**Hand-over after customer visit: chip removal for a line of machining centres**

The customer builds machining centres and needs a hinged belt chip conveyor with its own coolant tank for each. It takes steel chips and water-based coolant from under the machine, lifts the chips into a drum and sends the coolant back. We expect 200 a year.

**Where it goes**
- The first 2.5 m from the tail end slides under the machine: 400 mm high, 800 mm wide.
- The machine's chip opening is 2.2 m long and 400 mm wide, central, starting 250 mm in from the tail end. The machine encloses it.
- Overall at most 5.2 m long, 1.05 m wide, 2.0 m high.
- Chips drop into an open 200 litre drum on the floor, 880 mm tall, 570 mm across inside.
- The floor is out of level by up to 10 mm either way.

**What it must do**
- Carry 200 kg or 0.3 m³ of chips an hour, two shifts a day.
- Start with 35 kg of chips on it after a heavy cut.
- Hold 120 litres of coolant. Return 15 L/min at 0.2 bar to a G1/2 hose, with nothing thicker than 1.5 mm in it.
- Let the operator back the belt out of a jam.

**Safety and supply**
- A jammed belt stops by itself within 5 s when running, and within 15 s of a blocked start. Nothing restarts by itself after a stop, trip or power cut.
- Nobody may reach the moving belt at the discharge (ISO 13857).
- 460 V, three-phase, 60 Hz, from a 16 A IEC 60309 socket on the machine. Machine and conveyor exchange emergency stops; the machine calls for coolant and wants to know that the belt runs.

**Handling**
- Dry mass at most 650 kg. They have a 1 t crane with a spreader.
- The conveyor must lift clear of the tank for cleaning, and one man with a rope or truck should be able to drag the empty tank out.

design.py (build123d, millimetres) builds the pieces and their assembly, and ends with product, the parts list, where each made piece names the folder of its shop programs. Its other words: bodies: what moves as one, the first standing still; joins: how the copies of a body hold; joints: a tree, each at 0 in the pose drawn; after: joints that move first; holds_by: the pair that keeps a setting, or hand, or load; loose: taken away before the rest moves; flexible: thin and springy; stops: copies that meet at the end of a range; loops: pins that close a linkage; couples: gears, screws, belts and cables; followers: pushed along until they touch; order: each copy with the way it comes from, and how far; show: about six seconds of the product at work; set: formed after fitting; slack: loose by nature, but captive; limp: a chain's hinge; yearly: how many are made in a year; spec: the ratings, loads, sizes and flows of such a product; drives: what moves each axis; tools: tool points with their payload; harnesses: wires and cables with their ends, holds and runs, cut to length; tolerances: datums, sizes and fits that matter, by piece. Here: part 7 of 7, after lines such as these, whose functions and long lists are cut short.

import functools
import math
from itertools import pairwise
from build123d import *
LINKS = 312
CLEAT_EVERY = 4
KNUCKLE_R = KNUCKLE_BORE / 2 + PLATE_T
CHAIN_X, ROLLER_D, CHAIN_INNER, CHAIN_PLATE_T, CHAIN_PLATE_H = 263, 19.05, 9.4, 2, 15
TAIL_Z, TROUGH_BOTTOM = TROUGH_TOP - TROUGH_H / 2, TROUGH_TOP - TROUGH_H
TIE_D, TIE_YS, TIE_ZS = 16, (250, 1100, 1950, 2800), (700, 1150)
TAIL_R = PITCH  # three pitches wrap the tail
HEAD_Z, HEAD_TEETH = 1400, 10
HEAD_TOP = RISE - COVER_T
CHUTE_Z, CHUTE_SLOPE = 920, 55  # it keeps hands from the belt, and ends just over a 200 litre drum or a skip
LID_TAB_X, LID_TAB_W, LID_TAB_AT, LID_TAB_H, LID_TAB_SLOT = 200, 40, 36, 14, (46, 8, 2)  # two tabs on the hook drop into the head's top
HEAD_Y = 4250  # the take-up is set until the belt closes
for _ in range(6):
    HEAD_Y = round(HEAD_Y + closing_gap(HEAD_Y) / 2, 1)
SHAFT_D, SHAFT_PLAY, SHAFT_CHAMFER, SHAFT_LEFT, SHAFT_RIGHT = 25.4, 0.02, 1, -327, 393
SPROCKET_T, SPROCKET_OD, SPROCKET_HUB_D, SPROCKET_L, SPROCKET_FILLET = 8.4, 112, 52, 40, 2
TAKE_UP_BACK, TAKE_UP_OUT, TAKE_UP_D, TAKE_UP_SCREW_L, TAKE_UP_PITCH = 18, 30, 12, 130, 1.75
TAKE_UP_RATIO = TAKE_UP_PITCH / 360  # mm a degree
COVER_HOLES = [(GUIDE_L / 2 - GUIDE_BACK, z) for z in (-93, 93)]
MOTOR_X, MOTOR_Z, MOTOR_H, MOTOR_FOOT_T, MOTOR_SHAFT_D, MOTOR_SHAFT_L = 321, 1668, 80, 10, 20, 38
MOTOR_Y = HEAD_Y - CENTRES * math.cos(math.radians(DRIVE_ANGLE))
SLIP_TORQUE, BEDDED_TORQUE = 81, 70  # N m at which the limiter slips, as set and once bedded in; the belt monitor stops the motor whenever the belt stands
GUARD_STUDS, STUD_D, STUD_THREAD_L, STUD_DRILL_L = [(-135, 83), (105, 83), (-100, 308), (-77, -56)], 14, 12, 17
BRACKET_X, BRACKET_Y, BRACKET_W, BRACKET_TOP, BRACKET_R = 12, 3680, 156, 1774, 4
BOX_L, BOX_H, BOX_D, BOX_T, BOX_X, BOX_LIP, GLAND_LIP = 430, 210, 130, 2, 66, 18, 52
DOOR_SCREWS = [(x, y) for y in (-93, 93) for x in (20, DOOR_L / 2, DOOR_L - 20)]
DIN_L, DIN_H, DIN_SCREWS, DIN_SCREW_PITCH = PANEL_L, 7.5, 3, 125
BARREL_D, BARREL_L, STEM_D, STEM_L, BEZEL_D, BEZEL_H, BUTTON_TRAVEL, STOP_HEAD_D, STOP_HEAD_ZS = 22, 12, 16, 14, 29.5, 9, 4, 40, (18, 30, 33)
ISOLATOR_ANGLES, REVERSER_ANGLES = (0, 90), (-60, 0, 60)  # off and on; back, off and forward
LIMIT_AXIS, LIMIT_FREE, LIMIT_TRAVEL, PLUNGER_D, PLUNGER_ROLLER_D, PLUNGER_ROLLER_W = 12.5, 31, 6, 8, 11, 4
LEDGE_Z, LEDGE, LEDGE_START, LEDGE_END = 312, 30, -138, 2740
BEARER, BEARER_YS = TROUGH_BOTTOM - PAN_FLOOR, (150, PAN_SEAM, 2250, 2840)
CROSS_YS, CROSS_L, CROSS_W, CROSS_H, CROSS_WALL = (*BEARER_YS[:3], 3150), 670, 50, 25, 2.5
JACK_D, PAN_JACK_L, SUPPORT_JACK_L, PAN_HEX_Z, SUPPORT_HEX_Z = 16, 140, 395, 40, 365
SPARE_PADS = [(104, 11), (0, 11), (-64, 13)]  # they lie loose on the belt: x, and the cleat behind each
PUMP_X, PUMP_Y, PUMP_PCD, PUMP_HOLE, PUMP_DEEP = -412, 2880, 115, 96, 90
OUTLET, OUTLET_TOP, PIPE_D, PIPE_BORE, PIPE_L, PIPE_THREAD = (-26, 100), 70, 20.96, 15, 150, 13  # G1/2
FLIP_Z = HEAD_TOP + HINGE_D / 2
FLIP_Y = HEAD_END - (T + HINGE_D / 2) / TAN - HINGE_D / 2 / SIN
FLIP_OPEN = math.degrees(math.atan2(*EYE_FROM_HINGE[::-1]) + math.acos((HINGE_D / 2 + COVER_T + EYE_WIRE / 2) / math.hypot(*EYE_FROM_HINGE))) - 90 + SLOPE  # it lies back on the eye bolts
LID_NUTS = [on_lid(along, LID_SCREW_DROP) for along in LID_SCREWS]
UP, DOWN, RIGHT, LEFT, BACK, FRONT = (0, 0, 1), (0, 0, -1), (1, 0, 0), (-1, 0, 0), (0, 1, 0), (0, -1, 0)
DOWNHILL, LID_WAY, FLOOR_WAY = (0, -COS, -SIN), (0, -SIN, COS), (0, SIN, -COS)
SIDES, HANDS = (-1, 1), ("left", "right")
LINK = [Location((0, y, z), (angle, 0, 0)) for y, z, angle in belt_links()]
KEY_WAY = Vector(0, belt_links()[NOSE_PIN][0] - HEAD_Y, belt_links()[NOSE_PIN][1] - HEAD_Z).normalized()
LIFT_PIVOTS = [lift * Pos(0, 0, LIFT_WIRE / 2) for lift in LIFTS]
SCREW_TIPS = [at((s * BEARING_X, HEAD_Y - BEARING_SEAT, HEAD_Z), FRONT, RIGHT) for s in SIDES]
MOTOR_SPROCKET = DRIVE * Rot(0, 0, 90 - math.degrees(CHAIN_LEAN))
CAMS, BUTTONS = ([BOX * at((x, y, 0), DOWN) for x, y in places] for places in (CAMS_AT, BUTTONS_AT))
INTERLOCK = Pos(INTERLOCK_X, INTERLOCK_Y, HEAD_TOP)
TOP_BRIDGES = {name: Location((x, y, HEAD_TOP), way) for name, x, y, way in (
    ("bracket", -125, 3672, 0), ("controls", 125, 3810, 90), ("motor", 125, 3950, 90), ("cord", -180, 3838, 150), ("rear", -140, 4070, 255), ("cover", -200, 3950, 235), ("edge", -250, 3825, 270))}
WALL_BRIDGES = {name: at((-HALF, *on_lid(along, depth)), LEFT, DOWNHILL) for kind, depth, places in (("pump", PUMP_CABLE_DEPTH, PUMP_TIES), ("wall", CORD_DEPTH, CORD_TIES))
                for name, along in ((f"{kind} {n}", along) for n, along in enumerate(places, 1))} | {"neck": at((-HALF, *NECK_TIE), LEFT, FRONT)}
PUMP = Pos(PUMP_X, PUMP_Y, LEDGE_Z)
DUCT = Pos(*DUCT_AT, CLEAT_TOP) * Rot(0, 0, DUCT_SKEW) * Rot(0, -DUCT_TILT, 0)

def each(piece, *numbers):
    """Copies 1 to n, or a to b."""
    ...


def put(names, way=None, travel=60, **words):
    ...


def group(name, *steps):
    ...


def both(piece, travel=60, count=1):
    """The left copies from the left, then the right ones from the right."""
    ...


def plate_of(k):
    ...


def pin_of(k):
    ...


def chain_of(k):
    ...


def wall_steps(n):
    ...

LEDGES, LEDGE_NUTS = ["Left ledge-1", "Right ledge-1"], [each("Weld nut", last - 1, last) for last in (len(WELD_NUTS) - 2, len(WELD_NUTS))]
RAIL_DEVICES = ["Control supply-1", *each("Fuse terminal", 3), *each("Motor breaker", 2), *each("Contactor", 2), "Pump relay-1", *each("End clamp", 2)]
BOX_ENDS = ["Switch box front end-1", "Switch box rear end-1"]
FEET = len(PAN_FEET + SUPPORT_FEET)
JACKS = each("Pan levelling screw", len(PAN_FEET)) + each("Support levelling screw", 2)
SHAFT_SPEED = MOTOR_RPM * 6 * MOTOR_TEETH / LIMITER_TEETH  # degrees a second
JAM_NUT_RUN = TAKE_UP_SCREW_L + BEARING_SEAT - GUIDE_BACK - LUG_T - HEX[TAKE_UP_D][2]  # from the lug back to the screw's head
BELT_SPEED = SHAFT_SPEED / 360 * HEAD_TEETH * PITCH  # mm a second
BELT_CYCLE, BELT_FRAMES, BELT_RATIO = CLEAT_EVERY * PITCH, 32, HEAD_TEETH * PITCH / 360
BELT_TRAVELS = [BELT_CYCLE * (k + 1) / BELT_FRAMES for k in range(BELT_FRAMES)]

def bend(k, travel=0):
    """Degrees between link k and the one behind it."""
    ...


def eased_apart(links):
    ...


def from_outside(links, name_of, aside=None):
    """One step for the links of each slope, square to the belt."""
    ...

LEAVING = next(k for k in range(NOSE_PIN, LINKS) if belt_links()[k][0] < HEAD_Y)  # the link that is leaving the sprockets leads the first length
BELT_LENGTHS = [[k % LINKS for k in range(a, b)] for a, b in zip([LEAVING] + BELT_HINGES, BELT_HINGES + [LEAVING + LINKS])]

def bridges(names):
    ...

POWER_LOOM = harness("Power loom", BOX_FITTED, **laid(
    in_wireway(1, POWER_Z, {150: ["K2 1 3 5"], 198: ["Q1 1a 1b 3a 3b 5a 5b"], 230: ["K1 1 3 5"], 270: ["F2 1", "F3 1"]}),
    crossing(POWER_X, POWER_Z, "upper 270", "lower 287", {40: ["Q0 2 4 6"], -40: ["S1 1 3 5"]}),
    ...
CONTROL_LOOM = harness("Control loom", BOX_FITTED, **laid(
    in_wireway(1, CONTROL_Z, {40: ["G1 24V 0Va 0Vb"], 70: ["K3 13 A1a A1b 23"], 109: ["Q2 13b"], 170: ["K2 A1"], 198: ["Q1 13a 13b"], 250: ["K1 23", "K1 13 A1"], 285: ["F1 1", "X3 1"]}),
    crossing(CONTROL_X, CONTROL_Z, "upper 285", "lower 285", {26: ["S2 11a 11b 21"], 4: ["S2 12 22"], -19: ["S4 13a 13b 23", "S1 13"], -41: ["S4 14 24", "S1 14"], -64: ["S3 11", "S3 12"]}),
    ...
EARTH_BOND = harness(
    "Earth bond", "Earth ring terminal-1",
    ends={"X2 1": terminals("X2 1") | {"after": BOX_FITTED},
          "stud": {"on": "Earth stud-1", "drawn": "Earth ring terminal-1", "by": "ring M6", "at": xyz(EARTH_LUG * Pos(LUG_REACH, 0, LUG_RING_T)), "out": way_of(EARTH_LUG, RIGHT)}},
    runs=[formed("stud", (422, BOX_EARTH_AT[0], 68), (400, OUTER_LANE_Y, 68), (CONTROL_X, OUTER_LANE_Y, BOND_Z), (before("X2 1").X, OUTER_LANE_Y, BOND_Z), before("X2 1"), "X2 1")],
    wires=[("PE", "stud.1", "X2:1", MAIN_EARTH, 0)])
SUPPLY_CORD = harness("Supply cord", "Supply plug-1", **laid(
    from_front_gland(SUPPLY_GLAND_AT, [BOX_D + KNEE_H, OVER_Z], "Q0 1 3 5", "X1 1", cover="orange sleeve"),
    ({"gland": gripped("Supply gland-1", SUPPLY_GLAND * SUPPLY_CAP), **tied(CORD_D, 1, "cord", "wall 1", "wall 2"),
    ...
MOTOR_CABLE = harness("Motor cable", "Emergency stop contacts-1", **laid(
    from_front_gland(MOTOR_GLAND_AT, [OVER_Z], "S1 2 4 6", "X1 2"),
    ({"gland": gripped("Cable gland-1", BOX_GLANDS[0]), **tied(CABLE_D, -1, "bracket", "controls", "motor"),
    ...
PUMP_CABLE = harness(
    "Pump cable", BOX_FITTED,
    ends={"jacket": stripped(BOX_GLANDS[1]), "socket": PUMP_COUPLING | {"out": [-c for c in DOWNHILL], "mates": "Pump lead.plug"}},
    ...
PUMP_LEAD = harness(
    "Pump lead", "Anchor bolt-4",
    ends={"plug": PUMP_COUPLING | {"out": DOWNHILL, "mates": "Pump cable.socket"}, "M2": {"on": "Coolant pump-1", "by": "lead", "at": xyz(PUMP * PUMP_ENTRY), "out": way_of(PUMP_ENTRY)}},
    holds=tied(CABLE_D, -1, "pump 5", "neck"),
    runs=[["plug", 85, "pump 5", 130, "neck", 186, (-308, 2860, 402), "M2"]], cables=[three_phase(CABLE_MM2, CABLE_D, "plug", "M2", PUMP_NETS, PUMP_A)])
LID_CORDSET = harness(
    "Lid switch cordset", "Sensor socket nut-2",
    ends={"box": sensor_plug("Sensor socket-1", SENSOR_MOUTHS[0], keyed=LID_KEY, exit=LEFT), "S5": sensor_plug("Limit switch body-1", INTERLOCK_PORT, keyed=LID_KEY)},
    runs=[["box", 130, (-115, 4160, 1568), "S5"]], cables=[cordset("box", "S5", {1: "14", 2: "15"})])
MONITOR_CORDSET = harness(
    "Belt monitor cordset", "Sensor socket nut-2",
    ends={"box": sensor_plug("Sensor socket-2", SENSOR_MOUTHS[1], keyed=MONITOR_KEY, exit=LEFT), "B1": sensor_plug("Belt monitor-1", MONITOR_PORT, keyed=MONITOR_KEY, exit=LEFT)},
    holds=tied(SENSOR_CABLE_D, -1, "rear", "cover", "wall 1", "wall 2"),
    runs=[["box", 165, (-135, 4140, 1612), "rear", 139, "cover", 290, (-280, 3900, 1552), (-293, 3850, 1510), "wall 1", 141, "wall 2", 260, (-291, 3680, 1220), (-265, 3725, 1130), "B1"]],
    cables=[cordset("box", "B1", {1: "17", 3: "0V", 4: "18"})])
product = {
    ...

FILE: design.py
    # The levelling screws (15 each way), the motor's height on its studs and the limiter's slip are drawn locked, without joints
    # The detents, springs and latch of the switches and buttons are inside the bought units.
    "joints": [
        {"name": "motor", "type": "hinge", "on": "frame", "moves": "motor shaft", "at": [MOTOR_X, MOTOR_Y, MOTOR_Z], "axis": LEFT},
        {"name": "take-up", "type": "slide", "on": "frame", "moves": "take-up", "at": [0, HEAD_Y, HEAD_Z], "axis": BACK, "range": [-TAKE_UP_BACK, TAKE_UP_OUT]},
        {"name": "head shaft", "type": "hinge", "on": "take-up", "moves": "head shaft", "at": [0, HEAD_Y, HEAD_Z], "axis": LEFT},

        *({"name": f"{side} take-up screw", "type": "hinge", "on": "take-up", "moves": f"{side} take-up screw", "at": tip.position, "axis": BACK, "range": [-TAKE_UP_BACK / TAKE_UP_RATIO, TAKE_UP_OUT / TAKE_UP_RATIO],
           "after": {f"{hand} jam nut": JAM_NUT_RUN / TAKE_UP_RATIO for hand in HANDS}, "holds_by": [f"Take up jam nut-{n}", f"Take up lug-{n}"]} for n, (side, tip) in enumerate(zip(HANDS, SCREW_TIPS), 1)),
        *({"name": f"{side} jam nut", "type": "screw", "on": f"{side} take-up screw", "moves": f"{side} jam nut", "at": tip.position, "axis": FRONT, "pitch": TAKE_UP_PITCH, "range": [0, JAM_NUT_RUN / TAKE_UP_RATIO]}
          for side, tip in zip(HANDS, SCREW_TIPS)),
        *({"name": f"{side} tail wheel", "type": "hinge", "on": "frame", "moves": f"{side} tail wheel", "at": [s * CHAIN_X, 0, TAIL_Z], "axis": LEFT} for side, s in zip(HANDS, SIDES)),
        *({"name": f"{side} lifting link", "type": "hinge", "on": "frame", "moves": f"{side} lifting link", "at": pivot.position, "axis": LEFT, "slack": True} for side, pivot in zip(HANDS, LIFT_PIVOTS)),
        {"name": "flip lid", "type": "hinge", "on": "frame", "moves": "flip lid", "at": [0, FLIP_Y, FLIP_Z], "axis": RIGHT, "range": [0, FLIP_OPEN], "holds_by": "hand"},
        {"name": "interlock", "type": "slide", "on": "frame", "moves": "interlock", "at": (INTERLOCK * Pos(0, LIMIT_FREE, LIMIT_AXIS)).position, "axis": FRONT, "range": [0, LIMIT_TRAVEL]},
        {"name": "isolator", "type": "hinge", "on": "frame", "moves": "isolator", "at": CAMS[0].position, "axis": LEFT, "range": ISOLATOR_ANGLES},
        {"name": "reverser", "type": "hinge", "on": "frame", "moves": "reverser", "at": CAMS[1].position, "axis": LEFT, "range": REVERSER_ANGLES[::2]},
        *({"name": name, "type": "slide", "on": "frame", "moves": name, "at": place.position, "axis": LEFT, "range": [0, BUTTON_TRAVEL]} for name, place in zip(("start button", "stop button", "emergency stop"), BUTTONS)),
        {"name": "duct", "type": "slide", "on": "frame", "moves": "duct", "at": DUCT.position, "axis": UP, "range": [0, 200], "loose": True},
        {"name": "belt", "type": "slide", "on": "frame", "moves": "belt 1", "at": LINK[LEAVING].position, "axis": FRONT, "range": [0, BELT_CYCLE]},  # it runs on without end, either way; the range is one cleat spacing
        *({"name": f"hinge {k}", "type": "hinge", "on": f"belt {n}", "moves": f"belt {n + 1}", "at": LINK[k].position, "axis": RIGHT, "limp": True, "range": [-62 - bend(k), 20 - bend(k)]}
          for n, (k, *_) in enumerate(BELT_LENGTHS) if n),
    ],
    "stops": [
        {"joint": "take-up", "at": -TAKE_UP_BACK, "between": ["Head shaft-1", "Left incline side-1"]},
        {"joint": "take-up", "at": TAKE_UP_OUT, "between": ["Take up bearing housing-1", "Belt guard-1"]},
        *({"joint": f"{side} jam nut", "at": turned, "between": [f"Take up jam nut-{n}", f"Take up {piece}-{n}"]}
          for n, side in enumerate(HANDS, 1) for turned, piece in ((0, "lug"), (JAM_NUT_RUN / TAKE_UP_RATIO, "screw"))),
        {"joint": "flip lid", "at": 0, "between": ["Flip lid-1", "Left incline side-1"]},
        {"joint": "flip lid", "at": FLIP_OPEN, "between": ["Flip lid-1", "Eye bolt-1"]},
    ],
    "loops": [{"between": [f"belt {len(BELT_LENGTHS)}", "belt 1"], "at": LINK[LEAVING].position, "axis": RIGHT}],
    "followers": [{"joint": "interlock", "between": ["Limit switch plunger-1", "Lid cam-1"], "toward": -1}],
    "couples": [{"follows": "motor", "drive": "head shaft", "between": ["Motor sprocket-1", "Torque limiter-1"], "belt": "Drive chain-1"},
                {"follows": "belt", "drive": "head shaft", "ratio": BELT_RATIO, "between": [chain_of(LEAVING - 1), "Belt sprocket-1"]},  # both sprockets drive, each by five rollers
                # Both screws are turned alike, to keep the head shaft square.
                {"follows": "take-up", "drive": "left take-up screw", "ratio": TAKE_UP_RATIO, "between": ["Take up lug-1", "Take up screw-1"]},
                {"follows": "right take-up screw", "drive": "take-up", "ratio": 1 / TAKE_UP_RATIO, "between": ["Take up screw-2", "Take up lug-2"]}],
    "drives": [{"joint": "head shaft", "by": ["Gearmotor-1", "Gearmotor shaft-1"], "rated": BEDDED_TORQUE, "peak": SLIP_TORQUE, "speed": SHAFT_SPEED, "brake": False}],  # what the limiter passes; friction holds the stopped belt
    "tools": [{"on": plate_of(40), "at": (LINK[40] * Pos(0, 0, KNUCKLE_R)).position, "payload_kg": 40}],  # the chips lie along the whole carrying run, not on one plate
    # Supply: 460 V three-phase 60 Hz, 0.7 A, from the machine tool's socket, which is fused there at 16 A, by the plug and a cord 4 x 2.5 mm2 to the isolator.
    # Gear motor 0.1 kW: breaker 1, contactor 1, reversing switch, cable 4 x 1.5 mm2 through the lower gland.
    # Coolant pump 60 W: breaker 2, contactor 2, cable 4 x 1.5 mm2 down the left wall to the plug of its own lead. The machine tool switches it once start has set the pump relay; stop, an emergency stop or breaker 2 drops that out.
    # Control: 24 V DC, 0.35 A, from the supply, with two 1 A fuses before it and one in its output; its 0 V is earthed. Flip lid interlock: one forced-opening contact, M12 cordset 0.34 mm2.
    # Belt monitor: 24 V DC, M12 cordset 0.34 mm2 down the left wall. It is powered with coil 1 and feeds it; 22 cleats pass a minute, and it is set to cut off under 15.
    # Both emergency stops, the stop button, breaker 1's contact, the interlock and the start button lie in series with coil 1. Backward the belt runs only while start is held; a jam or the reverser's 0 drops it out.
    # Signal socket: 1-2 the machine tool's emergency stop, 3-4 this one's second contact, 5-6 its coolant contact, 7-8 belt running (a dry contact). It leaves with a blind cap; the bridging plug for the trial run stays in the workshop.
    "harnesses": [EARTH_BOND, POWER_LOOM, PUMP_CABLE, CONTROL_LOOM, MOTOR_CABLE, LID_CORDSET, MONITOR_CORDSET, PUMP_LEAD, SUPPLY_CORD],
    "order": [
        *(group(f"ledge {n}", put(ledge), put(nuts, DOWN)) for n, (ledge, nuts) in enumerate(zip(LEDGES, LEDGE_NUTS), 1)),
        group("pan",
              put("Pan-1"), put("Pan tail length-1", FRONT), put("Pan front-1", FRONT), put("Pan rear-1", BACK), put("@ledge 1", UP, 100), put("@ledge 2", UP, 100),
              put(each("Trough bearer", len(BEARER_YS)), UP, 180), put("Pan deck-1", UP), put(each("Screen guide", 2), RIGHT),
              put("Sump floor-1", LEFT), put("Sump wall-1", UP, 160), put(each("Sump post", 2), UP), put(each("Drain boss", 2), DOWN),
              put(each("Pan cross member", len(CROSS_YS)), DOWN), put(each("Pan leg", 2 * len(CROSS_YS)), DOWN), put("Pull hook-1", FRONT),
              put(JACKS[:-2], DOWN), put(each("Levelling lock nut", FEET - 2), DOWN, PAN_JACK_L), put(each("Levelling weld nut", FEET - 2), DOWN),
              *both("Cross member plug", count=len(CROSS_YS)), put(each("Drain sealing ring", 2), DOWN), put(each("Drain plug", 2), DOWN), put("Level gauge-1", RIGHT), put(each("Gauge nut", 2), LEFT),
              put("Sump screen-1", UP, 170), put("Pump strainer-1", UP, 120), put("Sump lid-1", UP), put(each("Sump lid bolt", 2), UP), put("Coolant pump-1", UP, 160), put(each("Pump bolt", 2, 3), path=[[0, 0, 17], [-100, 0, 0]]),
              put("Pump bolt-1", path=[[0, 0, 17], [0, 60, 0], [0, 0, 220]]), put("Pump bolt-4", path=[[0, 0, 17], [0, -60, 0], [0, 0, 220]]), put("Riser pipe-1", UP)),
        group("left wall", *wall_steps(1), put(bridges(WALL_BRIDGES), LEFT)),
        group("right wall", *wall_steps(2)),
        group("chute", put("Chute-1"), put("Chute end-1", BACK)),
        group("head top", put("Head top-1"), put(each("Eye pad", 2), DOWN), put(each("Motor bearer", 2), UP), put(bridges(TOP_BRIDGES), UP), put("Switch bracket-1", UP), put("Earth stud-1", BACK)),
        group("flip lid", put("Flip lid-1"), put("Lid cam-1", UP), put(each("Hinge socket half", 2), FRONT), *both("Hinge pin half")),
        group("head shaft",
              put("Head shaft-1"), put(each("Shaft key", 2), KEY_WAY), *both("Belt sprocket", 180), put(each("Hub set screw", 2), KEY_WAY),
              put(["Take up bearing housing-1", "Take up bearing insert-1"], LEFT), put(["Take up bearing housing-2", "Take up bearing insert-2"], RIGHT, 120),
              put(each("Bearing set screw", 2), KEY_WAY), put("Shaft key-3", KEY_WAY)),
        group("inner guard", put("Inner chain guard-1"), put(each("Guard stud", len(GUARD_STUDS)), RIGHT)),
        group("front guard", put("Front chain guard-1"), put(["Upper guard rim-1", "Lower guard rim-1"], LEFT)),
        group("support",
              put("Foot bar-1"), put(each("Support leg", 2), UP), put(each("Support brace", 2), FRONT), *both("Support sleeve", count=4), put(JACKS[-2:], DOWN, 140),
              put(each("Levelling lock nut", FEET - 1, FEET), UP, 110), put(each("Levelling weld nut", FEET - 1, FEET), UP), put(each("Support leg plug", 2), UP)),
        group("mounting plate",
              put("Mounting plate-1"), put("DIN rail-1", LEFT), put(each("DIN rail screw", DIN_SCREWS), LEFT), *(put(device, LEFT, 100) for device in RAIL_DEVICES),
              *(put([f"Earth terminal-{n}", f"Earth terminal bar-{n}"], LEFT, 100) for n in (1, 2, 3))),
        group("switch box",
              put("Switch box-1"), put(each("Plate standoff", 4), LEFT, 150), put(each("Cover boss", 3), path=[[20, 0, 0], [0, 0, 40], [-60, 0, 0]]), put(each("Cover boss", 4, 6), path=[[20, 0, 0], [0, 0, -40], [-60, 0, 0]]),
              put(BOX_ENDS[0], FRONT), put(BOX_ENDS[1], BACK),
              put("Cable gland-2", BACK), put("Gland nut-2", path=[[0, -30, 0], [0, 0, 30], [-BOX_D, 0, 0]]),
              put(["Cable gland-1", "Supply gland-1"], LEFT), put(["Gland nut-1", "Supply gland nut-1"], path=[[30, 0, 0], [0, 60, 0], [-BOX_D, 0, 0]])),
        group("box cover", put("Switch box cover-1"), put("Switch box gasket-1", RIGHT)),
        *(group(f"tail wheel {n}", put(f"Tail wheel-{n}"), put(f"Tail bush-{n}", (s, 0, 0)), put(f"Tail seal-{2 * n - 1}", (-s, 0, 0)), put(f"Tail seal-{2 * n}", (s, 0, 0))) for n, s in enumerate(SIDES, 1)),
        # The belt is pinned together flat between its two whole chains, fed in open, and closed at the walls' windows; here it is built as the closed loop
        group("belt", put(each("Outer hinge plate", LINKS // 2)), *from_outside(range(1, LINKS, 4), plate_of, eased_apart), *from_outside(range(3, LINKS, 4), plate_of, eased_apart),
              *from_outside(range(0, LINKS, CLEAT_EVERY), lambda k: f"Cleat-{k // CLEAT_EVERY + 1}"),
              put([chain_of(k) for k in range(LINKS)], in_place="threaded"), *(put(pin_of(k), RIGHT, 600) for k in range(LINKS)), *both("Master washer", count=2), put(each("Cotter pin", 4), in_place="opened")),
        group("conveyor",
              put("Trough floor-1"), put("Incline floor-1", BACK), put("@left wall", LEFT), put(each("Cross tie", len(TIE_YS + TIE_ZS)), RIGHT), put("@right wall", RIGHT),
              put("Tail cover-1", FRONT, 80), put("Hood-1", UP, 120), put("@head top", UP), put(each("Support gusset", 4), BACK), put(each("Guard post", 2) + each("Guard spacer", 2), RIGHT),
              put("Monitor boss-1", FLOOR_WAY), put("@chute", DOWN, 80), put(each("Lifting link", 2), UP), put(each("Lifting ear", 2), UP),
              *(put(name, path=[[-s * 100, 0, 0], [0, 80, 0], [0, 0, 120]]) for n, s in enumerate(SIDES, 1) for name in (f"Thrust washer-{n}", f"@tail wheel {n}", f"Axle collar-{n}")),
              put("Tail axle-1", RIGHT, 600), *both("Axle circlip"), *both("Tail grease nipple"), *(put(f"Collar set screw-{n}", path=[[0, 10, 0], [-s * 60, 50, 0], [0, 0, 120]]) for n, s in enumerate(SIDES, 1)),
              put("Nameplate-1", LEFT), put(each("Nameplate rivet", 2), LEFT), put("@head shaft", BACK, 320), *both("Take up washer"), *both("Take up castle nut"),
              put(each("Take up jam nut", 2), FRONT), put(each("Take up screw", 2), FRONT, 110), *both("Take up spring pin"),
              put("@belt", in_place="threaded"), put(["Belt monitor-1", "Belt monitor nut-1"], FLOOR_WAY),
              put(each("Grease extension", 2), BACK), put(each("Grease nipple", 2), BACK), put(each("Belt guard", 2), BACK, 180), put("Nose panel-1", BACK, 180),
              *both("Belt guard bolt", count=2), put("Bearing cover-1", LEFT), put(each("Bearing cover bolt", len(COVER_HOLES)), LEFT), put("@flip lid", BACK, 120),
              put(["Limit switch body-1", "Limit switch plunger-1"], FRONT), put(each("Limit switch screw", 2), UP), put(each("Limit switch nut", 2), path=[[0, 0, -20], [0, 40, 0], [0, 0, CHUTE_Z - HEAD_TOP]]),
              put("@switch box", path=[[0, 20, 0], [0, 0, 250]]), put(each("Box screw", 4), FRONT),
              *(put(name, path=[[0, 70, 0], [-BOX_D, 0, 0]]) for name in ("Earth nut-1", "Earth ring terminal-1", "Earth lock washer-1", "Earth nut-2")),
              put(each("Box sealing nut", 4), path=[[0, 70, 0], [0, 0, 20], [-BOX_D, 0, 0]]),
              *(put([f"{name} bezel-1", f"{name} {top}-1"], RIGHT) for name, top in (("Start button", "cap"), ("Stop button", "cap"), ("Emergency stop", "head"))),
              *(put([f"{name} switch plate-1", f"{name} switch knob-1"], RIGHT) for name in ("Main", "Reversing")),
              *(put(f"Wireway-{n}", path=[[-5, 0, 0], [0, 0, -s * 40], [-BOX_D, 0, 0]]) for n, s in enumerate(SIDES, 1)),
              put("@mounting plate", path=[[-2, 0, 0], [0, -9, 0], [-BOX_D, 0, 0]]), put(each("Plate screw", 4), LEFT, 150),
              # The box is wired now. The blocks of the buttons and switches take their wires before they snap on, and the control loom brings its three sockets.
              *(put(f"{name} contacts-1", path=[[-45, 0, 0], [0, 50, 20], [-BOX_D, 0, 0]]) for name in ("Stop button", "Start button", "Emergency stop")),
              *(put([f"{name} switch body-1", f"{name} switch terminals-1"], LEFT, 150) for name in ("Main", "Reversing")),
              put("Signal socket-1", path=[[0, -40, 0], [0, 0, -15], [-BOX_D, 0, 0]]), put("Sensor socket-1", path=[[0, -40, 0], [0, 0, 15], [-BOX_D, 0, 0]]),
              put("Sensor socket-2", path=[[0, -40, 0], [-BOX_D, 0, 0]]), put(["Signal socket nut-1", *each("Sensor socket nut", 2)], BACK), put("Socket cap-1", BACK),
              put(each("Motor stud", 4), UP), put(each("Stud lock nut", 4), UP), put(each("Motor nut", 4), UP), put(["Gearmotor-1", "Gearmotor shaft-1"], UP),
              *(put([f"Motor nut-{n}", f"Motor nut-{n + 2}"], path=[[0, 0, 13.5], [0, s * 60, 0], [0, 0, 200]]) for n, s in enumerate(SIDES, 5)),
              put("@inner guard", RIGHT, 90), put(each("Inner guard bolt", 4), RIGHT),
              put("Torque limiter-1", RIGHT, 90), put("Hub set screw-3", -KEY_WAY, 20),
              put("Motor sprocket-1", RIGHT), put("Hub set screw-4", Plane(MOTOR_SPROCKET).x_dir, 15), put("Drive chain-1", in_place="wound"),
              put("@front guard", RIGHT, 90), put(each("Front guard bolt", len(GUARD_STUDS)), RIGHT),
              put("Slide lid-1", path=[[0, 0, LID_TAB_H], Vector(LID_WAY) * 60]), *both("Lid screw", count=len(LID_NUTS)), put(each("Eye bolt", 2), UP),
              put("@support", BACK, 200), *both("Support bolt", 90, 4), *(put(each("Support nut", 4 * n - 3, 4 * n), path=[[-s * 60, 0, 0], [0, 150, -300]]) for n, s in enumerate(SIDES, 1))),
        group("duct", put("Duct cheek-1"), put("Duct wall-1", UP), put("Duct cheek-2", UP), put("Duct flange-1", RIGHT), put("Duct spout half-1", Plane(DUCT).x_dir), put("Duct spout half-2", Plane(DUCT).x_dir, 120)),
        put(each("Levelling pad", FEET)), put("@pan", UP), put("@conveyor", UP, 200), put("Trough cover-1", UP), put(each("Anchor bolt", 4), UP),
        put(each("Levelling pad", FEET + 1, FEET + len(SPARE_PADS)), UP), put("@duct", UP, 200),
        put("Supply plug-1", LEFT, 500), put(["Cable clip-1", "Cable clip liner-1"], BACK), put("Clip bolt-1", BACK),
        put("Gearmotor lid-1", FRONT), *(put(f"Wireway lid-{n}", path=[[-15, 0, 0], [0, 0, -s * 30], [-60, 0, 0]]) for n, s in enumerate(SIDES, 1)),
        put("@box cover", path=[[-5, 0, 0], [0, 0, 250]]), put(each("Box cover screw", len(DOOR_SCREWS)), LEFT, 20),
    ],
    "show": [
        {"move": {"duct": 200, "isolator": ISOLATOR_ANGLES[-1], "reverser": REVERSER_ANGLES[-1]}, "seconds": 1}, {"move": {"start button": BUTTON_TRAVEL}, "seconds": 0.2}, {"move": {"start button": 0}, "seconds": 0.2},
        *({"move": {"head shaft": travel / BELT_RATIO, **{f"{side} tail wheel": math.degrees(travel / TAIL_R) for side in HANDS},
                    **{f"hinge {k}": bend(k, travel) - bend(k) for k, *_ in BELT_LENGTHS[1:]}}, "seconds": BELT_CYCLE / BELT_FRAMES / BELT_SPEED, "steady": True} for travel in BELT_TRAVELS),
        {"move": {"stop button": BUTTON_TRAVEL}, "seconds": 0.2}, {"move": {"stop button": 0, "flip lid": 120}, "seconds": 1.5},
    ],
    "tolerances": {
        "Head shaft": {"general": "ISO 2768-mK", "datums": [[0, 0, -(SHAFT_D - SHAFT_PLAY) / 2], [SHAFT_LEFT, 0, SHAFT_D / 4]]},
        "Belt sprocket": {"general": "ISO 2768-mK", "datums": [[-SPROCKET_HUB_D / 2, 0, 0], [-SHAFT_D / 2, 0, SPROCKET_L / 2]]},
    },
    "spec": {
        "size": [4650, 910, BRACKET_TOP],
        "grams": 547000,
        "volts": 460,
        "watts": 160,  # the output of the two motors
        "mates": [["Head shaft-1", "keyed shaft 1 in"], ["Belt sprocket-1", "keyed hub 1 in"], ["Coolant pump-1", "G1/2 port"], ["Switch box-1", "22 hole", BUTTONS[2].position, RIGHT]],
        "work": [{"drive": "head shaft", "by": "motor", "out": "belt", "travel": BELT_CYCLE, "newtons": 1100, "rated": 1000 * BEDDED_TORQUE}],  # the belt's pull with all the chips on the incline
        "loads": [{"joint": "head shaft", "newton_metres": SLIP_TORQUE}],
        "flows": [{"of": "coolant", "bar": 0.2, "in": [PUMP_X, PUMP_Y, LEDGE_Z - PUMP_DEEP + 3], "out": (PUMP * Pos(*OUTLET, OUTLET_TOP - PIPE_THREAD + PIPE_L - 3)).position, "bore": 12}],
    },
}
